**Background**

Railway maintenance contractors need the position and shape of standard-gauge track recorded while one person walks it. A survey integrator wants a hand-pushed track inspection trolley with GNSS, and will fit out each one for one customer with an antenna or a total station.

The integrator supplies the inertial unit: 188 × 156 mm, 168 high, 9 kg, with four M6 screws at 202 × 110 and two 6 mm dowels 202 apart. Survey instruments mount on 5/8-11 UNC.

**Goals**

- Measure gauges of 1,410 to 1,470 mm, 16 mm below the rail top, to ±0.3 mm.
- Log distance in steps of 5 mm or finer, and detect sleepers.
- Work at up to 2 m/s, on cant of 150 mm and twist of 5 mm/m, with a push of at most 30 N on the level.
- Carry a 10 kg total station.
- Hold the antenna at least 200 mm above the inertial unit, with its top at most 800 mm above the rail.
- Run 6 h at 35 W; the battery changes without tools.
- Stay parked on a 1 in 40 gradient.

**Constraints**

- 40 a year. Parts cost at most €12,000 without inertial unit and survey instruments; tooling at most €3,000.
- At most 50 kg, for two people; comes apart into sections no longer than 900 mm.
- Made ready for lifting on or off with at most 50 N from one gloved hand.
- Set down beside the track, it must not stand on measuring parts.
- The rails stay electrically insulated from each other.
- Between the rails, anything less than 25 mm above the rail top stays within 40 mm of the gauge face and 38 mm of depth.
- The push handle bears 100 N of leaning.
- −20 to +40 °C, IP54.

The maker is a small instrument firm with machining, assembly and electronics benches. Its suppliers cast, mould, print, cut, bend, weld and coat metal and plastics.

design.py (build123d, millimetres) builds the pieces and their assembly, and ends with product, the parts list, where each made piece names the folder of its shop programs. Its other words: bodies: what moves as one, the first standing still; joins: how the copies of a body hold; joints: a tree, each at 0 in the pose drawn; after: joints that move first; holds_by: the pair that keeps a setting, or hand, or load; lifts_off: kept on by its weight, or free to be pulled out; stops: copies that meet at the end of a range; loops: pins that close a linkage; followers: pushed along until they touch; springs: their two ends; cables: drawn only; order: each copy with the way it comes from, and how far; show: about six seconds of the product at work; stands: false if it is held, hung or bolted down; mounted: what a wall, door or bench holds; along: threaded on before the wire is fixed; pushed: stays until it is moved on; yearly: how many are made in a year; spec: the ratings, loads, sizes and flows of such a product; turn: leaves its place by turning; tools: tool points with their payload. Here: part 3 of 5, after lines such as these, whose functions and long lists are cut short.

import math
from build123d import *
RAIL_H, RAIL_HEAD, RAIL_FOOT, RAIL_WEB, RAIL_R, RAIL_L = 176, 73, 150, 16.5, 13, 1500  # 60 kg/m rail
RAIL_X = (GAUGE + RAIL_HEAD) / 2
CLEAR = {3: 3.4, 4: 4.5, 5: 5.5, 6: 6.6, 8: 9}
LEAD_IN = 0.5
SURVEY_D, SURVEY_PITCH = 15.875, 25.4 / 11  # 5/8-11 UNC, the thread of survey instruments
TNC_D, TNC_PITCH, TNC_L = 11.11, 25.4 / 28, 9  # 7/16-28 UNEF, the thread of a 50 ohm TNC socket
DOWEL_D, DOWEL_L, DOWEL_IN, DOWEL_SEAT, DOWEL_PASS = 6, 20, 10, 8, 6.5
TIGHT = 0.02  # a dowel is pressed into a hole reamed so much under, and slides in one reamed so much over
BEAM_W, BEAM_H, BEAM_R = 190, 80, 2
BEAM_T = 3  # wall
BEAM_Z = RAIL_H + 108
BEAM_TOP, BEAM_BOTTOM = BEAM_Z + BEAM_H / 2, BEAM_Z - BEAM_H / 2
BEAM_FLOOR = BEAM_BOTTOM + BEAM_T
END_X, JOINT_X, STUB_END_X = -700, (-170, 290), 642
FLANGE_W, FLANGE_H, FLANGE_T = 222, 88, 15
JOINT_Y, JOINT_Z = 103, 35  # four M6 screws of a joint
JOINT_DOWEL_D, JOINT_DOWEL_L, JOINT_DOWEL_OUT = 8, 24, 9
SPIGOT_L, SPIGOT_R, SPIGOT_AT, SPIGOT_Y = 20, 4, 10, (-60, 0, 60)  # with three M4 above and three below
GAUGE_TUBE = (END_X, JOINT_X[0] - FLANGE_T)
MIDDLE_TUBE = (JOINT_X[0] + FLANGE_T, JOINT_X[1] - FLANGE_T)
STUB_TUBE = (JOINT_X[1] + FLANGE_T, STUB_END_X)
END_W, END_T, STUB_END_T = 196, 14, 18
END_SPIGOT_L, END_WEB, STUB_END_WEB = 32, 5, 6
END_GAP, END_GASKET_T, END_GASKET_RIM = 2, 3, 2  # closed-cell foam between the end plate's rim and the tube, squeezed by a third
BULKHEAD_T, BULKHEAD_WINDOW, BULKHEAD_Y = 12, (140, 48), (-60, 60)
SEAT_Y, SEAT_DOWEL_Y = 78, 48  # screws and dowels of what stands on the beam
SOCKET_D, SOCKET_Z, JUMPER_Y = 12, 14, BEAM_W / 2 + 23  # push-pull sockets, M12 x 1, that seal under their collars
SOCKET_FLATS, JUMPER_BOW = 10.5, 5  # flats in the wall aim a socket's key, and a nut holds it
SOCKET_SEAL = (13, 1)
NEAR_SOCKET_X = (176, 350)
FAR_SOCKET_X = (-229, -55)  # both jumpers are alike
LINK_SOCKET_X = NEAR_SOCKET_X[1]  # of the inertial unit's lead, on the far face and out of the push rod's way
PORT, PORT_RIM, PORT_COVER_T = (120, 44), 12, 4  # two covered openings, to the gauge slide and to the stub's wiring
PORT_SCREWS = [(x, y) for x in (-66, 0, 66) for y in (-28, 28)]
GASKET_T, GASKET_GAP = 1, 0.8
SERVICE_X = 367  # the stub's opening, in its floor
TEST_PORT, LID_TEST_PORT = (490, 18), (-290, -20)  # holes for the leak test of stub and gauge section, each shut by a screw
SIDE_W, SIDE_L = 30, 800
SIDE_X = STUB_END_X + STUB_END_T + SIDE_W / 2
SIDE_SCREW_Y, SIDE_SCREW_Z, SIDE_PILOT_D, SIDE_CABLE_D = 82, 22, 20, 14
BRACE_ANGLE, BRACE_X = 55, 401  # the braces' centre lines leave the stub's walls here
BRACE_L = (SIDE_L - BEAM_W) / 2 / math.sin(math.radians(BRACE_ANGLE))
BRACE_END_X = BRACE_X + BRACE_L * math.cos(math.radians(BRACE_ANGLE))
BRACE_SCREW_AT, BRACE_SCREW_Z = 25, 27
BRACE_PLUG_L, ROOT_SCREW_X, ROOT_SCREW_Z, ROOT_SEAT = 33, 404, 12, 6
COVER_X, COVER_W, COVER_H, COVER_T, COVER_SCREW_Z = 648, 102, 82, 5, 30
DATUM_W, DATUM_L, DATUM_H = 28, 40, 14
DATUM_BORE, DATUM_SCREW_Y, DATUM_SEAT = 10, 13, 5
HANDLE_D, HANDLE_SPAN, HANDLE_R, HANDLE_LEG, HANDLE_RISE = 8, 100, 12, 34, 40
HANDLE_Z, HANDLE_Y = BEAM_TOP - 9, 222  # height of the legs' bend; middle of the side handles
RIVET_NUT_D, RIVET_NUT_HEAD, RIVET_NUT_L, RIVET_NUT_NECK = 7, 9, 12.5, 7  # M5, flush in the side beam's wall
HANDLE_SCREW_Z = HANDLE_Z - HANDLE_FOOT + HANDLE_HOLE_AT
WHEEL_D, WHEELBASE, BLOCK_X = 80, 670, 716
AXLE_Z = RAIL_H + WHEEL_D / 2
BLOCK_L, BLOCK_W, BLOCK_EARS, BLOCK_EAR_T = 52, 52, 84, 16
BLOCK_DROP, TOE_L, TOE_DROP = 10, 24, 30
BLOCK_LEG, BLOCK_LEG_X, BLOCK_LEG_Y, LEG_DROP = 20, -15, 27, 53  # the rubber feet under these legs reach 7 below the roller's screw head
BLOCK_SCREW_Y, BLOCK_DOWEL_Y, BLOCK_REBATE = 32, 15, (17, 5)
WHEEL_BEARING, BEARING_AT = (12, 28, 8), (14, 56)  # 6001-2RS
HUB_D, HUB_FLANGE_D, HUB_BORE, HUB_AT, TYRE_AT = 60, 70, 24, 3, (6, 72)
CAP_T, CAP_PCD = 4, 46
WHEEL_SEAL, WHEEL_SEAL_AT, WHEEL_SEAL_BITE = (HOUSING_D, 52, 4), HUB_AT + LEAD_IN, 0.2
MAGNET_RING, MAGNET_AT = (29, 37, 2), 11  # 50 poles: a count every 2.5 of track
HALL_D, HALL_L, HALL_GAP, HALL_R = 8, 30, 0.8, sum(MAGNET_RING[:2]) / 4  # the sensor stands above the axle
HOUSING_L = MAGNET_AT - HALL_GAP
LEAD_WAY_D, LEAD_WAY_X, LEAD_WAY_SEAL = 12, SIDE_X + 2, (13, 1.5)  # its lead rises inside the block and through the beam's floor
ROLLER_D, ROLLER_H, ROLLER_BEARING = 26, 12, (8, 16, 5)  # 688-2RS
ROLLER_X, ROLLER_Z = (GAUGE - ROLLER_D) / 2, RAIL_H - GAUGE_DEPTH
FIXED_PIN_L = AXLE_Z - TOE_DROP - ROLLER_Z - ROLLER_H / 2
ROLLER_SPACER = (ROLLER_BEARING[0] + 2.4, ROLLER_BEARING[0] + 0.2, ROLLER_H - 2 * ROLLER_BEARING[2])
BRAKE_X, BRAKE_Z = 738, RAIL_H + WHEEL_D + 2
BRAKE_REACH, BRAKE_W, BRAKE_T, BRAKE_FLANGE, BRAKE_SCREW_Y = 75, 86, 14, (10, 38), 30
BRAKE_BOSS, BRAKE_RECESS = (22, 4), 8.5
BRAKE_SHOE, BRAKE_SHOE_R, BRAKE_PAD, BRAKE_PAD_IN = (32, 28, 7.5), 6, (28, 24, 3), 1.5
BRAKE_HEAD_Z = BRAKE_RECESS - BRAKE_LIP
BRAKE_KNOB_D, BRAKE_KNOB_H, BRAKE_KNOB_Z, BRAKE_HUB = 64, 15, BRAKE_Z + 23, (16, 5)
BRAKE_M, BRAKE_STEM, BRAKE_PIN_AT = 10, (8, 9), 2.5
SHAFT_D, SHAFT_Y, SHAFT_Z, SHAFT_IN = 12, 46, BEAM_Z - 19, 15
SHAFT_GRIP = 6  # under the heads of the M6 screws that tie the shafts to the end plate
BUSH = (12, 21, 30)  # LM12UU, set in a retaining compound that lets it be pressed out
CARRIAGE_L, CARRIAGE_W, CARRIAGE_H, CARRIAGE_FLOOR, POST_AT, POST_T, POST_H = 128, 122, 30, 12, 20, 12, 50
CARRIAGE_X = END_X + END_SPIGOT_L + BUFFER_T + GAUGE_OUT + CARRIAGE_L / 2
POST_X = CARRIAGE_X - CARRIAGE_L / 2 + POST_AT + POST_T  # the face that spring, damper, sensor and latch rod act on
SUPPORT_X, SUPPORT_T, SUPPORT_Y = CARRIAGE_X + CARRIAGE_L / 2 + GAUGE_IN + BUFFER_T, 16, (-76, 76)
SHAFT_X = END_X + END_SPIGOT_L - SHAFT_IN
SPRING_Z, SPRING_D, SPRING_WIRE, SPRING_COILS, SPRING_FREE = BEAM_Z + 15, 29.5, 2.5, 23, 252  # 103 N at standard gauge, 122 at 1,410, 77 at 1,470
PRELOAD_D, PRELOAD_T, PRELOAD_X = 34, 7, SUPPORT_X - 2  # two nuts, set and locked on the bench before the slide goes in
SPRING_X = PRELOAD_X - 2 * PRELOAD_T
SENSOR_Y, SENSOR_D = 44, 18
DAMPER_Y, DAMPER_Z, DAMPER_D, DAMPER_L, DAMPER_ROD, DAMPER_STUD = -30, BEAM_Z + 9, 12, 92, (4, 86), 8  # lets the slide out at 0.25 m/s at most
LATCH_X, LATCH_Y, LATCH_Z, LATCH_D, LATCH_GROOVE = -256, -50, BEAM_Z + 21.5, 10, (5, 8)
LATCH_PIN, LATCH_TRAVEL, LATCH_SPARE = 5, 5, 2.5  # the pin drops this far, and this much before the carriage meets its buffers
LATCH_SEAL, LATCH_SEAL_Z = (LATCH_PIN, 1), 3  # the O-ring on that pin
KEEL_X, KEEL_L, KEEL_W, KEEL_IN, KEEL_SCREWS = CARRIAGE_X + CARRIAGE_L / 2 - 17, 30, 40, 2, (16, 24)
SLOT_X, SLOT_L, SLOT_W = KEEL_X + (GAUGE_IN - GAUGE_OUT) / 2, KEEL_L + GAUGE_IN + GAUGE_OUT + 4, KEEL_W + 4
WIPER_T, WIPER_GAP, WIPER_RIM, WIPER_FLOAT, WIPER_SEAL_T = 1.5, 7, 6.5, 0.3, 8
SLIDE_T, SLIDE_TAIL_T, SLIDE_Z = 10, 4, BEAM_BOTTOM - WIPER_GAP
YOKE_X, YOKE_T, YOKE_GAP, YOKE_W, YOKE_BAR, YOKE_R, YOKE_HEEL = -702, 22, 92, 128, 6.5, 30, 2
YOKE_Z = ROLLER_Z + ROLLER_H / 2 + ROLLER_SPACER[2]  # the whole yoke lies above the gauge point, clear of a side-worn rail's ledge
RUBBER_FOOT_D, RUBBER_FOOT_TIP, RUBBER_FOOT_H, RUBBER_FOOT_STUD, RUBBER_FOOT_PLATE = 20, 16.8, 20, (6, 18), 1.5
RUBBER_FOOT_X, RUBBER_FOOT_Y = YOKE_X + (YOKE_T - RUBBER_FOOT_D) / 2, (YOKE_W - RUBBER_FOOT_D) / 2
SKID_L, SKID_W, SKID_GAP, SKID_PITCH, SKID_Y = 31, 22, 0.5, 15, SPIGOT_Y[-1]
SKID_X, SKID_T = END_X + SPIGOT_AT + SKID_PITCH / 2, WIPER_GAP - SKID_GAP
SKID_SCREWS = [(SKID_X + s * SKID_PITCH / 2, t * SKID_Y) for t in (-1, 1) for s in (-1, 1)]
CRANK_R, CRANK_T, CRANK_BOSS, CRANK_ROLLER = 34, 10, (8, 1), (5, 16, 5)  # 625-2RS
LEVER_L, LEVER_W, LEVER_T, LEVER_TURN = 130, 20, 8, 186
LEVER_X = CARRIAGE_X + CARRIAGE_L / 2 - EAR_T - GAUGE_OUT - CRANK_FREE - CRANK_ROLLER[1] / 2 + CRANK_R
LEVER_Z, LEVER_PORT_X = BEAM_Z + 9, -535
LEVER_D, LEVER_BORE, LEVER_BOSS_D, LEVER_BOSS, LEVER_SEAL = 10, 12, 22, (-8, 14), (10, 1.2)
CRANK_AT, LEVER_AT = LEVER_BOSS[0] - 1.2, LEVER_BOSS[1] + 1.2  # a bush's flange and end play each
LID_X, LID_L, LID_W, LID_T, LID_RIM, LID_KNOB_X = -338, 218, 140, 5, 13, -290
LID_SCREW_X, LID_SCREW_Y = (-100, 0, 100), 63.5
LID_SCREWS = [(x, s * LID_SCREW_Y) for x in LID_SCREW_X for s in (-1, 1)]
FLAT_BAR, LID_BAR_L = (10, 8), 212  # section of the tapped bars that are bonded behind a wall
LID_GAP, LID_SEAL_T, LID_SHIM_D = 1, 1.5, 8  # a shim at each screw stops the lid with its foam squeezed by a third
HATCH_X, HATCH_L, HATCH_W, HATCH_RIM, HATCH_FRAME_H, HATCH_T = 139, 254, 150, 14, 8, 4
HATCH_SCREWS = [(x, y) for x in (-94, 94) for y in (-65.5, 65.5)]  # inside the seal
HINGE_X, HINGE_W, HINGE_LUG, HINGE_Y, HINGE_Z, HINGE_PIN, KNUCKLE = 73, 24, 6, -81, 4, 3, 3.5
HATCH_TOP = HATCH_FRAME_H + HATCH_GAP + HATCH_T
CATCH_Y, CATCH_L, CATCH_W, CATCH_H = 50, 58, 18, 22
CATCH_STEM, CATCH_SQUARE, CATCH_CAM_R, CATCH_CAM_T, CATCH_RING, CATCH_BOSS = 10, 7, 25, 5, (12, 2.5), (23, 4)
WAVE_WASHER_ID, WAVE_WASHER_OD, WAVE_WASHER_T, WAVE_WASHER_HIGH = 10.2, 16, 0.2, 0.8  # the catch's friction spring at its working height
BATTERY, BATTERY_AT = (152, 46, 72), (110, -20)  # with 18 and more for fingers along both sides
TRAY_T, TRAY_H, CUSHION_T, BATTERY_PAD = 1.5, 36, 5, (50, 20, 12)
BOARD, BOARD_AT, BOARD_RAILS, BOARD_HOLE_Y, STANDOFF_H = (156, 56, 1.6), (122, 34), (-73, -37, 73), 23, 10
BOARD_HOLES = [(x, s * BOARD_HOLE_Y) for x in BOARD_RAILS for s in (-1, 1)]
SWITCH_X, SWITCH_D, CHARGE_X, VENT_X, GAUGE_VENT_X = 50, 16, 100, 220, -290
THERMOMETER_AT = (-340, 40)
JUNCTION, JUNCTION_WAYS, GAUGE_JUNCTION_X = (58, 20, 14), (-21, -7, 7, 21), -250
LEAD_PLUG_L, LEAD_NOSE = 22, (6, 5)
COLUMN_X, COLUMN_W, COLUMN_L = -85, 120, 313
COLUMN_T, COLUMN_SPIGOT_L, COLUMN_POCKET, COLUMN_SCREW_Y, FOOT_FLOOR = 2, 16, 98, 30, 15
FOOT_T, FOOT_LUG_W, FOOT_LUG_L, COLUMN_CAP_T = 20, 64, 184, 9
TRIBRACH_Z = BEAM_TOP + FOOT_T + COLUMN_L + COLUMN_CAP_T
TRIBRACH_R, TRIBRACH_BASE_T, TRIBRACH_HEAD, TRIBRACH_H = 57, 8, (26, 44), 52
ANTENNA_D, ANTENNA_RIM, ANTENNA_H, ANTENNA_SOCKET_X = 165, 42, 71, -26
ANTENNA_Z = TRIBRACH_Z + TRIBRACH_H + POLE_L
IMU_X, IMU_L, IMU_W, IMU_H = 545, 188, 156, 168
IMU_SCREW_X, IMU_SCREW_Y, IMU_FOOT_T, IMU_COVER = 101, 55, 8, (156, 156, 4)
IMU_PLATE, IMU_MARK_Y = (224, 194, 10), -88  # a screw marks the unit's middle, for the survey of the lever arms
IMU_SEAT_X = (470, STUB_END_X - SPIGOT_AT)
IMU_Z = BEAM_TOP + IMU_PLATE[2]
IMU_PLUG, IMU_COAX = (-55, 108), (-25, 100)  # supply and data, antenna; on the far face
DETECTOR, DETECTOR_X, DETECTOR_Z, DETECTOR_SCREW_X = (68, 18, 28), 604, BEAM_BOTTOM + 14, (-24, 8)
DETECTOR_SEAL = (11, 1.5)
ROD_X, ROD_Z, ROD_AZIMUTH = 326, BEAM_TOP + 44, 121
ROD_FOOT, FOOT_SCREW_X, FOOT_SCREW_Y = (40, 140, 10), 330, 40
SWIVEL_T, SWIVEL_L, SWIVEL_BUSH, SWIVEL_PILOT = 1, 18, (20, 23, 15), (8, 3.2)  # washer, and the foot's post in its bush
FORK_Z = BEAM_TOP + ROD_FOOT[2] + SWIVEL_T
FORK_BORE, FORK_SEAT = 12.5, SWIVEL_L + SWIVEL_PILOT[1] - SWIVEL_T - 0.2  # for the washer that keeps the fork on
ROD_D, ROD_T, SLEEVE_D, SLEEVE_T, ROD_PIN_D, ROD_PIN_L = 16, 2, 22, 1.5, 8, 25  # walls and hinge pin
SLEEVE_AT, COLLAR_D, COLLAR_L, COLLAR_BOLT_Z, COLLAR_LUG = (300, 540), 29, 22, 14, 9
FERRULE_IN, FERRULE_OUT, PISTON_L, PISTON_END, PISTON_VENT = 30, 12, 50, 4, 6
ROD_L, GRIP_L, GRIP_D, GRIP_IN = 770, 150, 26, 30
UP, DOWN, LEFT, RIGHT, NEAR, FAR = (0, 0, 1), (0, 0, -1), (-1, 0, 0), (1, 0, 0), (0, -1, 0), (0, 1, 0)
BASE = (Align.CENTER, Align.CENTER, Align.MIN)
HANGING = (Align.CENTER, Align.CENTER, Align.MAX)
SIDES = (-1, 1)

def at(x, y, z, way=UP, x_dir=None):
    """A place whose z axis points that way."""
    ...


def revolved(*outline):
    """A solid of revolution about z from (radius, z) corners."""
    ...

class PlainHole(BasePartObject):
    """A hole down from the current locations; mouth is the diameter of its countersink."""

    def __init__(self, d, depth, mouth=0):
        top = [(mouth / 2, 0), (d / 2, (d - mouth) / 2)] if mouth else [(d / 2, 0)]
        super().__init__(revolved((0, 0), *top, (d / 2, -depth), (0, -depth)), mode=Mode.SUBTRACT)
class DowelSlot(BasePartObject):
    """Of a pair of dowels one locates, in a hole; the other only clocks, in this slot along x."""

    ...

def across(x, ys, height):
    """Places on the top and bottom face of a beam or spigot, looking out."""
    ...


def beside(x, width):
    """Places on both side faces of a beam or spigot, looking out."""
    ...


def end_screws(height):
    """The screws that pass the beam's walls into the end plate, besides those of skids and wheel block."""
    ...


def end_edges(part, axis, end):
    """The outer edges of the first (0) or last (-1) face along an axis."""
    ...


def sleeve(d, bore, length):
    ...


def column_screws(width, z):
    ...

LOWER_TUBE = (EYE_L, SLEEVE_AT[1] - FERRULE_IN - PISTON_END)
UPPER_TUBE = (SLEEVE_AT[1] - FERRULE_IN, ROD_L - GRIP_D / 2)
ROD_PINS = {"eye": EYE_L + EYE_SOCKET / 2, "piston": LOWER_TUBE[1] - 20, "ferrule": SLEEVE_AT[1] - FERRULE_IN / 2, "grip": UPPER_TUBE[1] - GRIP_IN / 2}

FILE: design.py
def make_wheel_seal():
    """Lip seal without a spring; its lip faces the dirt, toward z = 0."""
    bore, d, width = WHEEL_SEAL
    lip, r = bore / 2 - WHEEL_SEAL_BITE, d / 2 + 0.05
    return revolved((r - 1, 0), (r, 0), (r, width - 0.4), (r - 0.4, width), (lip + 1, width), (lip, 1.2), (lip + 0.5, 0.8), (lip + 1.6, width - 1), (r - 1, width - 1))


def make_rubber_foot_stud():
    m, length = RUBBER_FOOT_STUD
    with BuildPart() as stud:
        Cylinder(m / 2, length, align=BASE)
        chamfer(end_edges(stud, Axis.Z, -1), m / 10)
        Cylinder(RUBBER_FOOT_D / 2 - 1, RUBBER_FOOT_PLATE, align=HANGING)
    return stud.part


def make_rubber_foot():
    with BuildPart() as foot:
        Cone(RUBBER_FOOT_TIP / 2, RUBBER_FOOT_D / 2, RUBBER_FOOT_H, align=HANGING)
        fillet(end_edges(foot, Axis.Z, 0), 1.2)
        Cylinder(RUBBER_FOOT_D / 2 - 1, RUBBER_FOOT_PLATE, align=HANGING, mode=Mode.SUBTRACT)
    return foot.part


def make_rivet_nut():
    r, head = RIVET_NUT_D / 2, RIVET_NUT_HEAD / 2
    return revolved((2.8, 0), (head, 0), (r, r - head), (r, 0.4 - RIVET_NUT_L), (r - 0.4, -RIVET_NUT_L), (2.5, -RIVET_NUT_L), (2.5, -RIVET_NUT_NECK), (2.8, -RIVET_NUT_NECK))


def make_panel_nut():
    with BuildPart() as nut:
        with BuildSketch():
            RegularPolygon(7, 6, major_radius=False)
            Circle(SOCKET_D / 2, mode=Mode.SUBTRACT)
        extrude(amount=2)
    return nut.part


def make_ball_knob():
    """DIN 319 C25, M6; its flat lies at z = 0."""
    with BuildPart() as knob:
        with Locations((0, 0, 10)):
            Sphere(12.5)
        Cylinder(12.5, 5, align=HANGING, mode=Mode.SUBTRACT)
        Cylinder(3, 12, align=BASE, mode=Mode.SUBTRACT)
    return knob.part


def make_damper_body():
    """Its M4 stud seats at z = 0."""
    bore = DAMPER_ROD[0] / 2 + 0.05
    return revolved((0, -DAMPER_STUD), (2, -DAMPER_STUD), (2, 0), (DAMPER_D / 2, 0), (DAMPER_D / 2, DAMPER_L - 1), (DAMPER_D / 2 - 1, DAMPER_L), (bore, DAMPER_L), (bore, 10), (0, 10))


def make_damper_rod():
    r, length = DAMPER_ROD[0] / 2, DAMPER_ROD[1]
    return revolved((0, -DAMPER_STUD), (2, -DAMPER_STUD), (2, 0), (4, 0), (4, 3), (r, 3), (r, length), (0, length))


def make_standoff():
    with BuildPart() as standoff:
        with BuildSketch():
            RegularPolygon(2.75, 6, major_radius=False)
        extrude(amount=STANDOFF_H)
        Cylinder(1.5, 6, align=HANGING)
        with Locations((0, 0, STANDOFF_H)):
            PlainHole(3, 6)
    return standoff.part


def make_wing_screw():
    """DIN 316, M6 x 40"""
    with BuildPart() as wing:
        add(revolved((0, 8), (5.5, 8), (6.5, 0), (3, 0), (3, -39.4), (2.4, -40), (0, -40)))
        for s in SIDES:
            with BuildSketch(Plane.XZ):
                with Locations((s * 11, 11.5)):
                    Circle(5.5)
                Polygon((s * 2, 1.5), (s * 5, 1.5), (s * 14.5, 7.3), (s * 6.5, 14.6), (s * 2, 7), align=None)
            extrude(amount=1.5, both=True)
    return wing.part


def make_star_knob():
    """DIN 6336, 25 across with an M5 x 10 stud"""
    with BuildPart() as knob:
        with BuildSketch(Plane.XY.offset(8)) as star:
            Circle(12.5)
            with PolarLocations(14, 7):
                Circle(3.75, mode=Mode.SUBTRACT)
            fillet(star.vertices(), 1.5)
        extrude(amount=8)
        add(revolved((0, 8), (13, 8), (13, 12.5), (7, 15.5), (0, 16)), mode=Mode.INTERSECT)
        Cylinder(6, 8, align=BASE)
        Cylinder(2.5, 10, align=HANGING)
    return knob.part


def make_plunger_body():
    with BuildPart() as body:
        Cylinder(5, 17, align=HANGING)
        with BuildSketch():
            RegularPolygon(6.5, 6, major_radius=False)
        extrude(amount=6)
        Cylinder(2.53, 40, mode=Mode.SUBTRACT)
        with Locations((0, 0, LATCH_SEAL_Z)):  # the O-ring's groove
            Cylinder(LATCH_PIN / 2 + 0.8 * LATCH_SEAL[1], 1.4 * LATCH_SEAL[1], mode=Mode.SUBTRACT)
    return body.part


def make_plunger():
    under = 6 + LATCH_TRAVEL
    with BuildPart() as plunger:
        with BuildSketch(Plane.XZ):
            with BuildLine():
                Polyline((0, 31), (0, -17), (2.1, -17), (2.5, -16.6), (2.5, under), (6.5, under), (6.5, 16), (10.5, 22), (10.5, 26))
                ThreePointArc((10.5, 26), (6, 29.7), (0, 31))
            make_face()
        revolve(axis=Axis.Z)
    return plunger.part


def make_cam_lever():
    """Quick-release lever with its M5 bolt; it seats at z = 0, and the blade points along +x."""
    with BuildPart() as lever:
        Cylinder(2.5, 27, align=HANGING)
        Cylinder(5.5, 2, align=BASE)
        with BuildSketch(Plane.XZ):
            with Locations((0, 7)):
                Circle(5.5)
            with BuildLine():
                ThreePointArc((0, 12.5), (24, 13), (47, 4))
                Line((47, 4), (45.5, 1.5))
                ThreePointArc((45.5, 1.5), (23, 10), (0, 8.5))
                Line((0, 8.5), (0, 12.5))
            make_face()
        extrude(amount=4, both=True)
    return lever.part


def make_survey_bolt():
    with BuildPart() as bolt:
        with BuildSketch():
            RegularPolygon(11.9, 6, major_radius=False)
        extrude(amount=10)
        Cylinder(SURVEY_D / 2, 19, align=HANGING)
    return bolt.part


# Plugs, sensors and supply

def make_socket():
    with BuildPart() as socket:
        with BuildSketch():
            Circle(SOCKET_D / 2)
            Rectangle(2 * SOCKET_D, SOCKET_FLATS, mode=Mode.INTERSECT)
        extrude(amount=-14)
        Cylinder(8.5, 3, align=BASE)
        add(sleeve(SOCKET_SEAL[0] + 2.6 * SOCKET_SEAL[1], SOCKET_SEAL[0] - 0.2, 0.8 * SOCKET_SEAL[1]), mode=Mode.SUBTRACT)  # the O-ring's groove
        with Locations((0, 0, 3)):
            PlainHole(9, 9)
    return socket.part


def make_socket_cap():
    return revolved((0, -5.5), (4.5, -5.5), (4.5, 3), (7.5, 3), (7.5, 9), (6.5, 10), (0, 10))


def make_lead_plug():
    r, deep = LEAD_NOSE[0] / 2, LEAD_NOSE[1] - 0.5
    return revolved((0, -deep), (r, -deep), (r, 0), (4.5, 0), (4.5, 14), (3, LEAD_PLUG_L), (0, LEAD_PLUG_L))


def make_junction_block():
    """Gathers a section's leads for its jumper socket."""
    with BuildPart() as block:
        Box(*JUNCTION, align=BASE)
        with Locations(*[(x, 0, JUNCTION[2]) for x in JUNCTION_WAYS]):
            PlainHole(*LEAD_NOSE)
    return block.part


def make_elbow_plug():
    """Sits on its socket's origin; the cable leaves along +x."""
    out = JUMPER_Y - BEAM_W / 2
    with BuildPart() as plug:
        add(revolved((0, -5.5), (4.5, -5.5), (4.5, 3), (7, 3), (7, 14), (6, 14), (6, out + 4), (4.5, out + 6), (0, out + 6)))
        with Locations(at(0, 0, out, RIGHT)):
            Cylinder(4.5, 28, align=BASE)
    return plug.part


def make_straight_plug():
    return revolved((0, -5.5), (4.5, -5.5), (4.5, 3), (6.5, 3), (6.5, 22), (5.5, 22), (4, 42), (0, 42))


def make_coax_plug():
    """TNC, 50 ohms"""
    return revolved((TNC_D / 2, 1), (7.25, 1), (7.25, TNC_L + 2), (3.5, TNC_L + 4), (3, 22), (0, 22), (0, TNC_L), (TNC_D / 2, TNC_L))


def make_hall_sensor():
    """M8 x 1 barrel with a moulded-in lead; its nose lies at z = 0, and is set flush with the housing in thread lock."""
    with BuildPart() as sensor:
        Cylinder(HALL_D / 2, HALL_L, align=BASE)
        chamfer(sensor.edges().filter_by(GeomType.CIRCLE), LEAD_IN)
        with Locations(*[(0, s * (HALL_D - 0.5), HALL_L) for s in SIDES]):  # flats show how its two elements lie
            Box(HALL_D, HALL_D, 6, align=HANGING, mode=Mode.SUBTRACT)
    return sensor.part


def make_gauge_sensor():
    """Its M18 x 1 nose points to -z."""
    return revolved((2.55, -28), (SENSOR_D / 2, -28), (SENSOR_D / 2, 0), (11, 0), (11, 6), (10, 6), (10, 94), (4, 94), (4, 100), (0, 100), (0, 70), (2.55, 70))


def make_gauge_probe():
    return revolved((0, -8), (2, -8), (2, 0), (4, 0), (4, 3), (2.5, 3), (2.5, 180), (0, 180))


def make_thermometer():
    with BuildPart() as probe:
        with BuildSketch():
            RectangleRounded(24, 10, 2)
        extrude(amount=6)
    return probe.part


def make_sleeper_detector():
    """Laser range finder that looks down on the fastenings; it lies on the wall z = 0."""
    l, t, h = DETECTOR
    with BuildPart() as detector:
        with BuildSketch():
            with Locations((0, -4)):
                RectangleRounded(l, h, 3)
        extrude(amount=t)
        chamfer(end_edges(detector, Axis.Z, -1), 1)
        with Locations(*[(x, 0, t) for x in DETECTOR_SCREW_X]):
            PlainHole(CLEAR[3], t)
            PlainHole(6.5, 2)
        with Locations(*[at(s * 14, -4 - h / 2, t / 2, NEAR) for s in SIDES]):  # lenses
            PlainHole(11, 1.5)
        with Locations((sum(DETECTOR_SCREW_X) / 2, 0)):  # an O-ring round its lead
            add(sleeve(DETECTOR_SEAL[0] + 2.8 * DETECTOR_SEAL[1], DETECTOR_SEAL[0] - 0.2, 0.8 * DETECTOR_SEAL[1]), mode=Mode.SUBTRACT)
    return detector.part


def make_main_switch():
    return revolved((0, 1), (6, 1), (6, 1.8), (8, 1.8), (9, 0.8), (9, 0), (SWITCH_D / 2, 0), (SWITCH_D / 2, -20), (6, -20), (6, -28), (0, -28))


def make_vent():
    """Lets the sealed section breathe"""
    with BuildPart() as vent:
        with BuildSketch():
            RegularPolygon(8, 6, major_radius=False)
        extrude(amount=5)
        Cylinder(SOCKET_D / 2, 7, align=HANGING)
    return vent.part


def make_battery():
    with BuildPart() as pack:
        Box(*BATTERY, align=BASE)
        fillet(pack.edges(), 3)
    return pack.part


# Survey tribrach and antenna

def tribrach_plate(z, r):
    with BuildSketch(Plane.XY.offset(z)) as plate:
        RegularPolygon(TRIBRACH_R + 2 * r, 3, rotation=90)
        fillet(plate.vertices(), r)
    return plate.sketch


def make_tribrach_base():
    with BuildPart() as base:
        extrude(tribrach_plate(0, 15), amount=TRIBRACH_BASE_T)
        chamfer(end_edges(base, Axis.Z, -1), 2)
        with Locations((0, 0, TRIBRACH_BASE_T)):
            PlainHole(SURVEY_D, TRIBRACH_BASE_T)
    return base.part


def make_foot_screw():
    with BuildPart() as wheel:
        add(revolved((0, 0), (8, 0), (8, 2), (19, 2), (20, 3), (20, 8), (17, 10), (9, 11), (9, TRIBRACH_HEAD[0] - TRIBRACH_BASE_T), (0, TRIBRACH_HEAD[0] - TRIBRACH_BASE_T)))
        with PolarLocations(21, 18):
            Cylinder(2, 24, mode=Mode.SUBTRACT)
    return wheel.part


def make_tribrach_head():
    low, high = TRIBRACH_HEAD
    with BuildPart() as head:
        extrude(tribrach_plate(low, 16), amount=high - low)
        with Locations((0, 0, low)):
            Cylinder(50, high - low, align=BASE)
        with Locations((0, 0, TRIBRACH_BASE_T + 3)):
            Cylinder(22, low, align=BASE)
        with Locations(at(0, -20, low - 4, NEAR)):  # optical plummet
            Cylinder(9, 38, align=BASE)
        with Locations(at(0, -45, (low + high) / 2 + 2, NEAR)):  # locking knob
            Cylinder(6, 14, align=BASE)
            Box(26, 5, 18, align=BASE)
        with Locations((0, 0, high)):
            PlainHole(36, 12)
    return head.part


def make_tribrach_adapter():
    high = TRIBRACH_HEAD[1]
    return revolved((0, high - 12), (18, high - 12), (18, high), (41, high), (41, TRIBRACH_H - 1), (40, TRIBRACH_H), (SURVEY_D / 2, TRIBRACH_H), (SURVEY_D / 2, TRIBRACH_H - 18), (0, TRIBRACH_H - 18))


def make_antenna_mount():
    return revolved((SURVEY_D / 2, 0), (17.5, 0), (17.5, 9), (13, 9), (13, 22), (0, 22), (0, 19), (SURVEY_D / 2, 19))


def make_antenna_base():
    r = ANTENNA_D / 2
    with BuildPart() as base:
        with BuildSketch(Plane.XZ):
            with BuildLine():
                Polyline((34, 12), (13, 12), (13, 9), (35, 9))
                ThreePointArc((35, 9), (61, 20), (r - 1, ANTENNA_RIM - 3))
                Polyline((r - 1, ANTENNA_RIM - 3), (r - 1, ANTENNA_RIM), (r - 4, ANTENNA_RIM), (r - 4, ANTENNA_RIM - 2))
                ThreePointArc((r - 4, ANTENNA_RIM - 2), (59, 22.5), (34, 12))
            make_face()
        revolve(axis=Axis.Z)
        with Locations((ANTENNA_SOCKET_X, 0, 9)):
            Cylinder(TNC_D / 2, TNC_L, align=HANGING)
    return base.part


def make_radome():
    r = ANTENNA_D / 2
    with BuildPart() as dome:
        with BuildSketch(Plane.XZ):
            with BuildLine():
                Polyline((r - 4, ANTENNA_RIM + 10), (r - 3, ANTENNA_RIM), (r, ANTENNA_RIM), (r - 2, ANTENNA_RIM + 12))
                TangentArc((0, ANTENNA_H), (r - 2, ANTENNA_RIM + 12), tangent=(1, 0))
                Line((0, ANTENNA_H), (0, ANTENNA_H - 2.5))
                TangentArc((0, ANTENNA_H - 2.5), (r - 4, ANTENNA_RIM + 10), tangent=(1, 0))
            make_face()
        revolve(axis=Axis.Z)
    return dome.part


def make_antenna_element():
    """Amplifier can, ground plane and two stacked patches"""
    z, r = ANTENNA_RIM, ANTENNA_D / 2 - 4
    return revolved((0, z - 14), (35, z - 14), (35, z - 2), (r, z - 2), (r, z), (55, z), (55, z + 7), (42, z + 7), (42, z + 13), (0, z + 13))


# Inertial unit; the origin is the middle of its seat

IMU_WALL = 6
IMU_COVER_Z = IMU_H - IMU_COVER[1] / 2
IMU_COVER_SCREWS = [(x, z) for x in (-72, 72) for z in (-62, -21, 21, 62)] + [(x, z) for x in (-24, 24) for z in (-62, 62)]

IMU_RIBS, IMU_RIB_PITCH, IMU_RIB_L, IMU_RIB_H = 17, 7, 100, 1.5
IMU_BLOCK, IMU_BLOCK_Z = 84, 56


def make_inertial_case():
    top = IMU_H - IMU_WALL
    with BuildPart() as case:
        with BuildSketch():
            RectangleRounded(IMU_L, IMU_W, 3)
        extrude(amount=top)
        with BuildSketch():
            RectangleRounded(2 * IMU_SCREW_X + 16, IMU_W - 16, 4)
        extrude(amount=IMU_FOOT_T)
        with BuildSketch(Plane.XY.offset(IMU_FOOT_T)):
            RectangleRounded(IMU_L - 2 * IMU_WALL, IMU_W - 2 * IMU_WALL, 6)
        extrude(amount=top, mode=Mode.SUBTRACT)
        with Locations((0, 0, IMU_FOOT_T)):
            with GridLocations(2 * IMU_SCREW_X, 2 * IMU_SCREW_Y, 2, 2):
                PlainHole(CLEAR[6], IMU_FOOT_T)
            with Locations((-IMU_SCREW_X, 0)):
                PlainHole(DOWEL_D + TIGHT, IMU_FOOT_T)
            with Locations((IMU_SCREW_X, 0)):
                DowelSlot(DOWEL_D, IMU_FOOT_T)
        with Locations(at(IMU_PLUG[0], IMU_W / 2, IMU_PLUG[1], FAR)):
            Cylinder(10, 3, align=BASE)
            Cylinder(4.5, 11.4, mode=Mode.SUBTRACT)
        with Locations(at(IMU_COAX[0], IMU_W / 2, IMU_COAX[1], FAR)):
            Cylinder(TNC_D / 2, TNC_L, align=BASE)
        with Locations(at(IMU_L / 2, -36, 38, RIGHT)):  # service port under its screw cap
            add(revolved((0, 0), (12, 0), (12, 3), (9, 3), (9, 36), (14, 36), (16, 39), (16, 50), (13, 53), (0, 53)))
    return case.part


def make_inertial_lid():
    with BuildPart() as lid:
        with BuildSketch():
            RectangleRounded(IMU_L, IMU_W, 3)
        extrude(amount=IMU_WALL)
        chamfer(end_edges(lid, Axis.Z, -1), 1)
        with BuildSketch(Plane.XY.offset(IMU_WALL)):  # recess of the type plate
            RectangleRounded(52, 40, 3)
        extrude(amount=-0.8, mode=Mode.SUBTRACT)
    return lid.part


def make_inertial_cover():
    with BuildPart() as cover:
        with BuildSketch():
            RectangleRounded(*IMU_COVER[:2], 3)
        extrude(amount=IMU_COVER[2])
        with Locations(*[(x, z, IMU_COVER[2]) for x, z in IMU_COVER_SCREWS]):
            PlainHole(5.5, 3)
        with BuildSketch(Plane.XY.offset(IMU_COVER[2])):  # grooves between its cooling ribs
            with GridLocations(IMU_RIB_PITCH, 0, IMU_RIBS, 1):
                SlotOverall(IMU_RIB_L, IMU_RIB_PITCH / 2, rotation=90)
        extrude(amount=-IMU_RIB_H, mode=Mode.SUBTRACT)
    return cover.part


def make_inertial_cover_screw():
    with BuildPart() as head:
        Cylinder(2.75, 3, align=HANGING)
        with BuildSketch():
            RegularPolygon(1.25, 6, major_radius=False)
        extrude(amount=-1.5, mode=Mode.SUBTRACT)
    return head.part


def make_sensor_block():
    """Holds gyros and accelerometers square to each other"""
    with BuildPart() as block:
        Box(IMU_BLOCK, IMU_BLOCK, IMU_BLOCK)
        chamfer(block.edges(), 4)
        with Locations((0, 0, -IMU_BLOCK / 2)):
            Box(IMU_BLOCK - 8, IMU_BLOCK - 8, IMU_BLOCK_Z - IMU_BLOCK / 2 - IMU_FOOT_T, align=HANGING)
        for turn in ((0, 0, 0), (90, 0, 0), (0, 90, 0)):
            Cylinder(22, IMU_BLOCK - 16, rotation=turn, mode=Mode.SUBTRACT)
        Cylinder(12, 2 * IMU_BLOCK, align=HANGING, mode=Mode.SUBTRACT)
    return block.part


def make_ring_laser_gyro():
    with BuildPart() as gyro:
        with BuildSketch() as plan:
            Rectangle(74, 74)
            chamfer(plan.vertices(), 16)
        extrude(amount=22)
        Cylinder(14, 25, align=BASE)  # dither hub
    return gyro.part


def make_accelerometer():
    return revolved((0, 0), (17, 0), (17, 3), (12.5, 3), (12.5, 20), (0, 20))


def make_inertial_board():
    with BuildPart() as board:
        Box(IMU_L - 2 * IMU_WALL, IMU_W - 2 * IMU_WALL - 14, 1.6, align=BASE)
        with GridLocations(50, 50, 3, 2):
            Box(28, 28, 5, align=BASE)
    return board.part


# The track that the trolley runs on and measures

def make_rail():
    head, web, foot = RAIL_HEAD / 2, RAIL_WEB / 2, RAIL_FOOT / 2
    side = [(foot, 0), (foot, 12), (web + 10, 25), (web, 42), (web, RAIL_H - 58), (web + 6, RAIL_H - 45), (head, RAIL_H - 36), (head, RAIL_H)]
    with BuildPart() as rail:
        with BuildSketch(Plane.XZ) as section:
            Polygon(*side, *[(-x, z) for x, z in side[::-1]], align=None)
            fillet(section.vertices().group_by(Axis.Y)[-1], RAIL_R)
        extrude(amount=RAIL_L / 2, both=True)
    return rail.part


# Where the copies lie. Wheels, blocks and rollers count A1 (near right), A2 (far right), A3 (left).

HALF_TURN = Rot(0, 0, 180)
FLANKS = [Pos(0, 0, BEAM_Z) * Rot(turn, 0, 0) for turn in (0, 180)]  # the near and the far half of the side frame
BRACES = [flank * Pos(BRACE_X, -BEAM_W / 2) * Rot(0, 0, -BRACE_ANGLE) for flank in FLANKS]
BLOCKS = [Pos(BLOCK_X, s * WHEELBASE / 2, AXLE_Z) for s in SIDES] + [Pos(-BLOCK_X, 0, AXLE_Z) * HALF_TURN]
AXLES = [block * at(0, 0, 0, RIGHT) for block in BLOCKS]
PINS = [at(ROLLER_X, s * WHEELBASE / 2, AXLE_Z - TOE_DROP, DOWN) for s in SIDES] + [at(-ROLLER_X, 0, YOKE_Z, DOWN)]
ROLLERS = [pin * Pos(0, 0, length + ROLLER_H / 2) for pin, length in zip(PINS, (FIXED_PIN_L, FIXED_PIN_L, ROLLER_SPACER[2]))]
HALLS = [block * at(HOUSING_L, 0, HALL_R, LEFT, UP) for block in BLOCKS[::2]]
JOINTS = [Pos(JOINT_X[0], 0, BEAM_Z), Pos(JOINT_X[1], 0, BEAM_Z) * HALF_TURN]  # +x points into the middle section
HANDLES = [Pos(END_X - END_T, 0, HANDLE_Z) * HALF_TURN] + [Pos(SIDE_X + SIDE_W / 2, s * HANDLE_Y, HANDLE_Z) for s in SIDES]
HANDLE_SCREWS = [at(0.4 * HANDLE_D, s * HANDLE_SPAN / 2, HANDLE_SCREW_Z - HANDLE_Z, RIGHT) for s in SIDES]
BRAKES = [Pos(BRAKE_X, s * WHEELBASE / 2, BRAKE_Z) for s in SIDES]
LID = Pos(LID_X, 0, BEAM_TOP + LID_GAP + LID_T)
HATCH = Pos(HATCH_X, 0, BEAM_TOP)
CATCH = HATCH * Pos(0, CATCH_Y, HATCH_TOP)
COLUMN = Pos(COLUMN_X, 0, BEAM_TOP + FOOT_T)
TRIBRACH = Pos(COLUMN_X, 0, TRIBRACH_Z)
ANTENNA = Pos(COLUMN_X, 0, ANTENNA_Z)
IMU = Pos(IMU_X, 0, IMU_Z)
IMU_FACE = IMU * at(0, -IMU_W / 2, IMU_COVER_Z, NEAR, RIGHT)
FORK = Pos(ROD_X, 0, FORK_Z) * Rot(0, 0, ROD_AZIMUTH)
ROD = FORK * Pos(0, 0, ROD_Z - FORK_Z) * Rot(0, 90, 0)
COLLAR_BOLT = ROD * Pos(-COLLAR_BOLT_Z, 0, SLEEVE_AT[0] - COLLAR_L / 2 - 1)
DETECTOR_FACE = at(DETECTOR_X, -BEAM_W / 2, DETECTOR_Z, NEAR, RIGHT)
JUMPERS = [at(x, s * BEAM_W / 2, BEAM_Z + SOCKET_Z, (0, s, 0), way) for s, xs in zip(SIDES, (NEAR_SOCKET_X, FAR_SOCKET_X)) for x, way in zip(xs, (RIGHT, LEFT))]
KEYED = JUMPERS + [at(LINK_SOCKET_X, BEAM_W / 2, BEAM_Z + SOCKET_Z, FAR, UP)]
CHARGE = at(CHARGE_X, BEAM_W / 2, BEAM_Z + SOCKET_Z, FAR, RIGHT)
JUNCTIONS = [at(GAUGE_JUNCTION_X, 0, BEAM_FLOOR + JUNCTION[1] / 2, LEFT, FAR), at(SERVICE_X, 0, BEAM_TOP - BEAM_T, DOWN, FAR)]
PORTS = [at(LEVER_PORT_X, BEAM_W / 2, BEAM_Z, FAR, LEFT), at(SERVICE_X, 0, BEAM_BOTTOM, DOWN, FAR)]
PORT_COVERS = [port * Pos(0, 0, GASKET_GAP) for port in PORTS]
LEVER = at(LEVER_X, BEAM_W / 2 + GASKET_GAP, LEVER_Z, FAR, LEFT)
CRANK = LEVER * at(0, 0, CRANK_AT, DOWN, RIGHT)
BOARD_POSTS = [Pos(BOARD_AT[0] + x, BOARD_AT[1] + y, BEAM_FLOOR + FLAT_BAR[1]) for x, y in BOARD_HOLES]


def through_beam(x, ys):
    return [Pos(0, 0, BEAM_Z) * place for place in across(x, ys, BEAM_H)]


def on_each(frames, *places):
    return [frame * place for frame in frames for place in places]


def rod_pin_place(pin):
    return ROD * at(0, 0, ROD_PINS[pin], FAR)


PLACES = {
    "Rail": [Pos(s * RAIL_X, 0, 0) for s in SIDES],

    "Gauge tube": [Pos(GAUGE_TUBE[0], 0, BEAM_Z)],
    "Middle tube": [Pos(MIDDLE_TUBE[0], 0, BEAM_Z)],
    "Stub tube": [Pos(STUB_TUBE[0], 0, BEAM_Z)],
    "Tapped flange": [JOINTS[0] * HALF_TURN],
    "Stub flange": [JOINTS[1] * HALF_TURN],
    "Plain flange": JOINTS,
    "Joint dowel": on_each(JOINTS, *[at(JOINT_DOWEL_OUT - JOINT_DOWEL_L, s * JOINT_Y, 0, RIGHT) for s in SIDES]),
    "Joint screw": on_each(JOINTS, *[at(FLANGE_T, s * JOINT_Y, t * JOINT_Z, RIGHT) for s in SIDES for t in SIDES]),
    "End plate": [Pos(END_X, 0, BEAM_Z)],
    "End gasket": [at(END_X - END_GAP, 0, BEAM_Z, RIGHT, FAR)],
    "Stub end plate": [Pos(STUB_END_X, 0, BEAM_Z)],
    "Seat bulkhead": [Pos(x, 0, BEAM_Z) for x in (COLUMN_X, IMU_SEAT_X[0])],
    "Brace bulkhead": [Pos(ROOT_SCREW_X, 0, BEAM_Z)],
    "Gauge tube screw": on_each([Pos(END_X, 0, BEAM_Z)], *end_screws(BEAM_H)) + through_beam(SUPPORT_X + SUPPORT_T / 2, SUPPORT_Y) + through_beam(GAUGE_TUBE[1] - SPIGOT_AT, SPIGOT_Y),
    "Middle tube screw": through_beam(MIDDLE_TUBE[0] + SPIGOT_AT, SPIGOT_Y) + through_beam(COLUMN_X, BULKHEAD_Y) + through_beam(MIDDLE_TUBE[1] - SPIGOT_AT, SPIGOT_Y),
    "Stub tube screw": [at(STUB_TUBE[0] + SPIGOT_AT, y, BEAM_BOTTOM, DOWN) for y in SPIGOT_Y] + [Pos(STUB_TUBE[0] + SPIGOT_AT, 0, BEAM_TOP)]
    + through_beam(ROOT_SCREW_X, BULKHEAD_Y) + through_beam(IMU_SEAT_X[0], BULKHEAD_Y) + through_beam(STUB_END_X - SPIGOT_AT, SPIGOT_Y) + on_each([Pos(0, 0, BEAM_Z)], *beside(STUB_END_X - SPIGOT_AT, BEAM_W)),
    "Port gasket": PORTS,
    "Service cover": PORT_COVERS[1:],
    "Port cover screw": on_each(PORT_COVERS, *[Pos(x, y, PORT_COVER_T) for x, y in PORT_SCREWS]),
    "Test port screw": [LID * Pos(LID_TEST_PORT[0] - LID_X, LID_TEST_PORT[1]), at(TEST_PORT[0], -BEAM_W / 2, BEAM_Z + TEST_PORT[1], NEAR)],
    "Beam strip": [at(sum(MIDDLE_TUBE) / 2, -BEAM_W / 2, BEAM_Z, NEAR, RIGHT)],

    "Side beam": [Pos(SIDE_X, 0, BEAM_Z)],
    "Side plug": [Pos(SIDE_X, -WHEELBASE / 2, BEAM_Z), Pos(SIDE_X, WHEELBASE / 2, BEAM_Z) * HALF_TURN],
    "Side beam screw with thread lock": [at(SIDE_X - SIDE_W / 2 + BEAM_T, s * SIDE_SCREW_Y, BEAM_Z + t * SIDE_SCREW_Z, RIGHT) for s in SIDES for t in SIDES],
    "Blind grommet": [at(SIDE_X + SIDE_W / 2, s * SIDE_SCREW_Y, BEAM_Z + t * SIDE_SCREW_Z, RIGHT) for s in SIDES for t in SIDES],
    "Brace": BRACES,
    "Brace plug": on_each(FLANKS, Pos(BRACE_X, -BEAM_W / 2), Pos(BRACE_END_X, -SIDE_L / 2) * HALF_TURN),
    "Brace root screw": on_each(FLANKS, *[at(ROOT_SCREW_X, -BEAM_W / 2 - ROOT_SEAT, s * ROOT_SCREW_Z, NEAR) for s in SIDES]),
    "Brace screw": on_each(BRACES, *[at(x, -SIDE_W / 2, s * BRACE_SCREW_Z, NEAR) for x in (BRACE_SCREW_AT, BRACE_L - BRACE_SCREW_AT) for s in SIDES]),
    "Corner cover": on_each(FLANKS, at(COVER_X, -SIDE_L / 2, 0, NEAR, RIGHT)),
    "Cover screw": on_each(FLANKS, *[at(x, -SIDE_L / 2 - COVER_T, s * COVER_SCREW_Z, NEAR) for x in (BRACE_END_X, SIDE_X) for s in SIDES]),
    "Datum block": [Pos(SIDE_X, s * WHEELBASE / 2, BEAM_TOP) for s in SIDES],
    "Datum screw": [Pos(SIDE_X, s * WHEELBASE / 2 + t * DATUM_SCREW_Y, BEAM_TOP + DATUM_H - DATUM_SEAT) for s in SIDES for t in SIDES],
    "Carrying handle": HANDLES,
    "End handle screw with thread lock": on_each(HANDLES[:1], *HANDLE_SCREWS),
    "Rivet nut": on_each(HANDLES[1:], *[at(0, s * HANDLE_SPAN / 2, HANDLE_SCREW_Z - HANDLE_Z, RIGHT) for s in SIDES]),
    "Side handle screw with thread lock": on_each(HANDLES[1:], *HANDLE_SCREWS),

    "Wheel block": BLOCKS[:2],
    "Plain wheel block": BLOCKS[2:],
    "Block dowel": on_each(BLOCKS, *[Pos(SIDE_X - BLOCK_X, s * BLOCK_DOWEL_Y, BEAM_BOTTOM - AXLE_Z - DOWEL_IN) for s in SIDES]),
    "Block screw": on_each(BLOCKS, *[at(SIDE_X - BLOCK_X, s * BLOCK_SCREW_Y, BEAM_BOTTOM - AXLE_Z - BLOCK_EAR_T, DOWN) for s in SIDES]),
    "Block O-ring": on_each(BLOCKS, Pos(LEAD_WAY_X - BLOCK_X, 0, BEAM_BOTTOM - AXLE_Z - 0.4 * LEAD_WAY_SEAL[1])),
    "Odometer housing": on_each(BLOCKS, at(0, 0, 0, RIGHT, UP)),
    "Axle": AXLES,
    "Axle nut washer": on_each(BLOCKS, at(-BLOCK_L, 0, 0, LEFT)),
    "Axle nut": on_each(BLOCKS, at(-BLOCK_L - 2, 0, 0, LEFT)),
    "Wheel bearing": on_each(AXLES, *[Pos(0, 0, z) for z in BEARING_AT]),
    "Bearing spacer": on_each(AXLES, Pos(0, 0, BEARING_AT[0] + WHEEL_BEARING[2])),
    "Axle end washer": on_each(AXLES, Pos(0, 0, BEARING_AT[1] + WHEEL_BEARING[2])),
    "Axle end screw": on_each(AXLES, Pos(0, 0, BEARING_AT[1] + WHEEL_BEARING[2] + 1.6)),
    "Wheel hub": AXLES,
    "Tyre": on_each(AXLES, Pos(0, 0, TYRE_AT[0])),
    "Hub cap": on_each(AXLES, Pos(0, 0, TYRE_AT[1])),
    "Hub cap screw": on_each(AXLES, *[Rot(0, 0, turn) * Pos(CAP_PCD / 2, 0, TYRE_AT[1] + CAP_T) for turn in (0, 120, 240)]),
    "Wheel seal": on_each(AXLES, Pos(0, 0, WHEEL_SEAL_AT)),
    "Magnet ring": on_each(AXLES[::2], Pos(0, 0, MAGNET_AT)),
    "Hall sensor": HALLS,
    "Fixed roller pin": PINS[:2],
    "Sprung roller pin": PINS[2:],
    "Guide roller": ROLLERS,
    "Roller bearing": on_each(ROLLERS, Pos(0, 0, -ROLLER_H / 2), Pos(0, 0, ROLLER_H / 2 - ROLLER_BEARING[2])),
    "Roller spacer": on_each(ROLLERS, Pos(0, 0, ROLLER_BEARING[2] - ROLLER_H / 2)) + PINS[2:],
    "Roller washer": on_each(ROLLERS[:2], Pos(0, 0, ROLLER_H / 2)),
    "Fixed roller screw": on_each(ROLLERS[:2], Pos(0, 0, ROLLER_H / 2 + 1)),
    "Sprung roller screw": [Pos(-ROLLER_X, 0, YOKE_Z + YOKE_BAR)],

    "Brake bracket": [Pos(SIDE_X + SIDE_W / 2, s * WHEELBASE / 2, BRAKE_Z) for s in SIDES],
    "Brake bracket screw": [at(SIDE_X + SIDE_W / 2 + BRAKE_FLANGE[0], t * WHEELBASE / 2 + s * BRAKE_SCREW_Y, BEAM_Z, RIGHT) for t in SIDES for s in SIDES],
    "Brake spindle": on_each(BRAKES, Pos(0, 0, BRAKE_HEAD_Z)),
    "Brake shoe": on_each(BRAKES, Pos(0, 0, BRAKE_RECESS)),
    "Brake pad": on_each(BRAKES, at(0, 0, BRAKE_RECESS - BRAKE_SHOE[2] + BRAKE_PAD_IN, DOWN, RIGHT)),
    "Brake knob": on_each(BRAKES, Pos(0, 0, BRAKE_KNOB_Z - BRAKE_Z)),
    "Brake knob pin": on_each(BRAKES, at(0, 0, BRAKE_KNOB_Z - BRAKE_Z + BRAKE_PIN_AT, NEAR)),

    "Guide shaft": [at(SHAFT_X, s * SHAFT_Y, SHAFT_Z, RIGHT) for s in SIDES],
    "Shaft screw": [at(x, s * SHAFT_Y, SHAFT_Z, way) for x, way in ((SHAFT_X - SHAFT_GRIP, LEFT), (SUPPORT_X + SUPPORT_T, RIGHT)) for s in SIDES],
    "Shaft support": [Pos(SUPPORT_X, 0, BEAM_Z)],
    "Buffer": [at(x, s * SHAFT_Y, SHAFT_Z, way) for x, way in ((END_X + END_SPIGOT_L, RIGHT), (SUPPORT_X, LEFT)) for s in SIDES],
    "Gauge carriage": [Pos(CARRIAGE_X, 0, SHAFT_Z)],
    "Ball bush": [at(CARRIAGE_X + s * (CARRIAGE_L / 2 - BUSH[2]), t * SHAFT_Y, SHAFT_Z, (s, 0, 0)) for s in SIDES for t in SIDES],
    "Spring guide": [at(SUPPORT_X, 0, SPRING_Z, LEFT)],
    "Spring guide screw": [at(SUPPORT_X + SUPPORT_T, 0, SPRING_Z, RIGHT)],
    "Preload nut": [at(PRELOAD_X - k * PRELOAD_T, 0, SPRING_Z, LEFT) for k in (0, 1)],
    "Gauge spring": [at(SPRING_X, 0, SPRING_Z, LEFT)],
    "Gauge sensor": [at(SUPPORT_X + SUPPORT_T, SENSOR_Y, SPRING_Z, RIGHT)],
    "Gauge probe": [at(POST_X, SENSOR_Y, SPRING_Z, RIGHT)],
    "Damper body": [at(SUPPORT_X, DAMPER_Y, DAMPER_Z, LEFT)],
    "Damper rod": [at(POST_X, DAMPER_Y, DAMPER_Z, RIGHT)],
    "Latch rod": [at(POST_X, LATCH_Y, LATCH_Z, RIGHT)],
    "Latch bush": [at(SUPPORT_X + SUPPORT_T, LATCH_Y, LATCH_Z, RIGHT)],
    "Latch plunger": [LID * Pos(LATCH_X - LID_X, LATCH_Y)],
    "Latch plunger O-ring": [LID * Pos(LATCH_X - LID_X, LATCH_Y, LATCH_SEAL_Z)],
    "Slide plate": [Pos(KEEL_X, 0, SLIDE_Z)],
    "Keel screw": [at(KEEL_X + s * KEEL_SCREWS[0] / 2, t * KEEL_SCREWS[1] / 2, SLIDE_Z - SLIDE_T, DOWN) for s in SIDES for t in SIDES],
    "Roller yoke": [Pos(YOKE_X, 0, YOKE_Z)],
    "Yoke screw": [Pos(YOKE_X, s * (YOKE_W + YOKE_GAP) / 4, SLIDE_Z) for s in SIDES],
    "Rubber foot": on_each(BLOCKS[:2], *[Pos(BLOCK_LEG_X, s * BLOCK_LEG_Y, -LEG_DROP) for s in SIDES]) + [Pos(RUBBER_FOOT_X, s * RUBBER_FOOT_Y, YOKE_Z - YOKE_HEEL) for s in SIDES],
    "Skid": [at(SKID_X, s * SKID_Y, BEAM_BOTTOM, DOWN, RIGHT) for s in SIDES],
    "Skid screw": [at(x, y, BEAM_BOTTOM - SKID_T + LEAD_IN, DOWN) for x, y in SKID_SCREWS],
    "Wiper frame": [Pos(SLOT_X, 0, SLIDE_Z)],
    "Wiper seal": [Pos(SLOT_X, 0, (SLIDE_Z + WIPER_T + BEAM_BOTTOM - WIPER_SEAL_T) / 2)],
    "Thermometer": [Pos(*THERMOMETER_AT, BEAM_FLOOR)],

    "Lever cover": PORT_COVERS[:1],
    "Lever bush": on_each([LEVER], at(0, 0, LEVER_BOSS[0], DOWN), at(0, 0, LEVER_BOSS[1])),
    "Lever O-ring": [LEVER * Pos(0, 0, sum(LEVER_BOSS) / 2)],
    "Lever shaft": [LEVER],
    "Lever crank": [CRANK],
    "Crank roller": [CRANK * Pos(CRANK_R, 0, CRANK_T + CRANK_BOSS[1])],
    "Crank roller screw": [CRANK * Pos(CRANK_R, 0, CRANK_T + CRANK_BOSS[1] + CRANK_ROLLER[2])],
    "Retract lever": [LEVER * at(0, 0, LEVER_AT + LEVER_T, DOWN, LEFT)],
    "Lever pin": on_each([LEVER], at(0, 0, CRANK_AT - CRANK_T / 2, FAR), at(0, 0, LEVER_AT + LEVER_T / 2, FAR)),
    "Lever knob": [LEVER * Pos(-LEVER_L, 0, LEVER_AT + LEVER_T)],
    "Lever knob screw": [LEVER * at(-LEVER_L, 0, LEVER_AT, DOWN)],

    "Gauge lid": [LID * Pos(0, 0, -LID_T)],
    "Gauge lid seal": [Pos(LID_X, 0, BEAM_TOP)],
    "Lid bar": [Pos(LID_X, s * LID_SCREW_Y, BEAM_TOP - BEAM_T - FLAT_BAR[1] / 2) for s in SIDES],
    "Lid shim": [Pos(LID_X + x, y, BEAM_TOP) for x, y in LID_SCREWS],
    "Gauge lid screw": [LID * Pos(x, y) for x, y in LID_SCREWS],
    "Lid knob": [LID * Pos(LID_KNOB_X - LID_X, 0)],
    "Hatch frame": [HATCH],
    "Hatch frame screw": [HATCH * Pos(x, y, HATCH_FRAME_H) for x, y in HATCH_SCREWS],
    "Hatch seal": [HATCH * Pos(0, 0, HATCH_FRAME_H)],
    "Hatch lid": [HATCH],
    "Hinge pin": [HATCH * at(s * (HINGE_X - HINGE_W / 2 - HINGE_LUG), HINGE_Y, HINGE_Z, (s, 0, 0)) for s in SIDES],
    "Catch knob": [CATCH],
    "Catch O-ring": [CATCH * Pos(0, 0, 0.4 * CATCH_RING[1])],
    "Catch cam": [CATCH],
    "Catch wave washer": [CATCH * Pos(0, 0, -HATCH_T - WAVE_WASHER_HIGH)],
    "Catch screw": [CATCH * at(0, 0, 4 - HATCH_TOP - BEAM_T - CATCH_CAM_T, DOWN)],
    "Battery pad": [at(*BATTERY_AT, BEAM_TOP + HATCH_TOP - HATCH_T, DOWN, RIGHT)],
    "Battery tray": [Pos(*BATTERY_AT, BEAM_FLOOR)],
    "Battery cushion": [Pos(*BATTERY_AT, BEAM_FLOOR + TRAY_T)],
    "Battery": [Pos(*BATTERY_AT, BEAM_FLOOR + TRAY_T + CUSHION_T)],
    "Board rail": [at(BOARD_AT[0] + x, BOARD_AT[1], BEAM_FLOOR + FLAT_BAR[1] / 2, UP, FAR) for x in BOARD_RAILS],
    "Board standoff": BOARD_POSTS,
    "Acquisition board": [Pos(*BOARD_AT, BEAM_FLOOR + FLAT_BAR[1] + STANDOFF_H)],
    "Board screw": on_each(BOARD_POSTS, Pos(0, 0, STANDOFF_H + BOARD[2])),
    "Main switch": [at(SWITCH_X, BEAM_W / 2, BEAM_Z + SOCKET_Z, FAR)],
    "Pressure vent": [at(x, BEAM_W / 2, BEAM_Z + SOCKET_Z, FAR) for x in (VENT_X, GAUGE_VENT_X)],
    "Socket": KEYED,
    "Charge socket": [CHARGE],
    "Charge cap": [CHARGE],
    "Socket O-ring": on_each(KEYED + [CHARGE], Pos(0, 0, 0.4 * SOCKET_SEAL[1])),
    "Socket nut": on_each(KEYED + [CHARGE], at(0, 0, -BEAM_T, DOWN)),
    "Elbow plug": KEYED,
    "Straight plug": [IMU * at(IMU_PLUG[0], IMU_W / 2, IMU_PLUG[1], FAR)],
    "Junction block": JUNCTIONS,
    "Lead plug": on_each(JUNCTIONS, *[Pos(x, 0, JUNCTION[2]) for x in JUNCTION_WAYS]),
    "Coax plug": [ANTENNA * at(ANTENNA_SOCKET_X, 0, 9, DOWN), IMU * at(IMU_COAX[0], IMU_W / 2, IMU_COAX[1], FAR)],
    "Sleeper detector": [DETECTOR_FACE],
    "Detector O-ring": [DETECTOR_FACE * Pos(sum(DETECTOR_SCREW_X) / 2, 0, 0.4 * DETECTOR_SEAL[1])],
    "Detector screw": [DETECTOR_FACE * Pos(x, 0, DETECTOR[1] - 2) for x in DETECTOR_SCREW_X],

    "Column foot": [COLUMN * Pos(0, 0, -FOOT_T)],
    "Column dowel": [Pos(COLUMN_X, s * SEAT_DOWEL_Y, BEAM_TOP + DOWEL_IN - DOWEL_L) for s in SIDES],
    "Wing screw": [COLUMN * Pos(0, s * SEAT_Y) for s in SIDES],
    "Column tube": [COLUMN],
    "Column cap": [COLUMN * Pos(0, 0, COLUMN_L)],
    "Column screw with thread lock": on_each([COLUMN], *column_screws(COLUMN_W, COLUMN_SPIGOT_L / 2), *column_screws(COLUMN_W, COLUMN_L - COLUMN_SPIGOT_L / 2)),
    "Column strip": [COLUMN * at(0, -COLUMN_W / 2, COLUMN_L / 2, NEAR, RIGHT)],
    "Tribrach bolt": [COLUMN * at(0, 0, COLUMN_L, DOWN)],
    "Tribrach": [TRIBRACH],
    "Tribrach foot screw": [TRIBRACH * Rot(0, 0, turn) * Pos(TRIBRACH_R, 0, TRIBRACH_BASE_T) for turn in (90, 210, 330)],
    "Antenna pole": [TRIBRACH * Pos(0, 0, TRIBRACH_H)],
    "Antenna": [ANTENNA],

    "Inertial base plate": [Pos(IMU_X, 0, BEAM_TOP)],
    "Base plate dowel": [Pos(IMU_SEAT_X[0], s * SEAT_DOWEL_Y, IMU_Z - DOWEL_L) for s in SIDES],
    "Base plate screw": [Pos(x, s * SEAT_Y, IMU_Z) for x in IMU_SEAT_X for s in SIDES],
    "Centre mark screw": [IMU * Pos(0, IMU_MARK_Y)],
    "Inertial unit dowel": [IMU * Pos(s * IMU_SCREW_X, 0, -IMU_PLATE[2]) for s in SIDES],
    "Inertial unit screw": [IMU * Pos(s * IMU_SCREW_X, t * IMU_SCREW_Y, IMU_FOOT_T) for s in SIDES for t in SIDES],
    "Inertial case": [IMU],
    "Inertial lid": [IMU * Pos(0, 0, IMU_H - IMU_WALL)],
    "Inertial cover": [IMU_FACE],
    "Inertial cover screw": [IMU_FACE * Pos(x, z, IMU_COVER[2]) for x, z in IMU_COVER_SCREWS],
    "Sensor block": [IMU * Pos(0, 0, IMU_BLOCK_Z)],
    "Ring laser gyro": [IMU * Pos(0, 0, IMU_BLOCK_Z) * at(0, 0, 0, way) * Pos(0, 0, IMU_BLOCK / 2) for way in (RIGHT, FAR, UP)],
    "Accelerometer": [IMU * Pos(0, 0, IMU_BLOCK_Z) * at(0, 0, 0, way) * Pos(0, 0, IMU_BLOCK / 2) for way in (LEFT, NEAR)] + [IMU * Pos(-62, -44, IMU_FOOT_T)],
    "Inertial board": [IMU * Pos(0, 0, z) for z in (132, 146)],

    "Rod foot": [Pos(ROD_X, 0, BEAM_TOP)],
    "Rod foot screw": [Pos(STUB_TUBE[0] + SPIGOT_AT, y, BEAM_TOP + ROD_FOOT[2]) for y in SPIGOT_Y[::2]],
    "Rod foot heel screw": [Pos(FOOT_SCREW_X, s * FOOT_SCREW_Y, BEAM_TOP + ROD_FOOT[2]) for s in SIDES],
    "Swivel washer": [FORK * Pos(0, 0, -SWIVEL_T)],
    "Swivel bush": [FORK * Pos(0, 0, 2 * LEAD_IN)],
    "Swivel end washer": [FORK * Pos(0, 0, FORK_SEAT + 0.2)],
    "Swivel screw": [FORK * Pos(0, 0, FORK_SEAT + 1.2)],
    "Rod fork": [FORK],
    "Rod pin": [ROD * at(0, -ROD_PIN_L / 2, 0, FAR)],
    "Rod pin washer": [ROD * at(0, -ROD_PIN_L / 2, 0, NEAR)],
    "Rod pin nut": [ROD * at(0, -ROD_PIN_L / 2 - 1.6, 0, NEAR)],
    "Rod eye": [ROD],
    "Lower rod tube": [ROD * Pos(0, 0, LOWER_TUBE[0])],
    "Rod piston": [ROD * Pos(0, 0, UPPER_TUBE[0] - PISTON_L)],

    "Rod sleeve": [ROD * Pos(0, 0, SLEEVE_AT[0])],
    "Rod collar": [ROD * Pos(0, 0, SLEEVE_AT[0])],
    "Rod ferrule": [ROD * Pos(0, 0, UPPER_TUBE[0])],
    "Upper rod tube": [ROD * Pos(0, 0, UPPER_TUBE[0])],
    "Rod grip": [ROD * Pos(0, 0, ROD_L)],
    **{f"{pin.capitalize()} pin": [rod_pin_place(pin)] for pin in ROD_PINS},
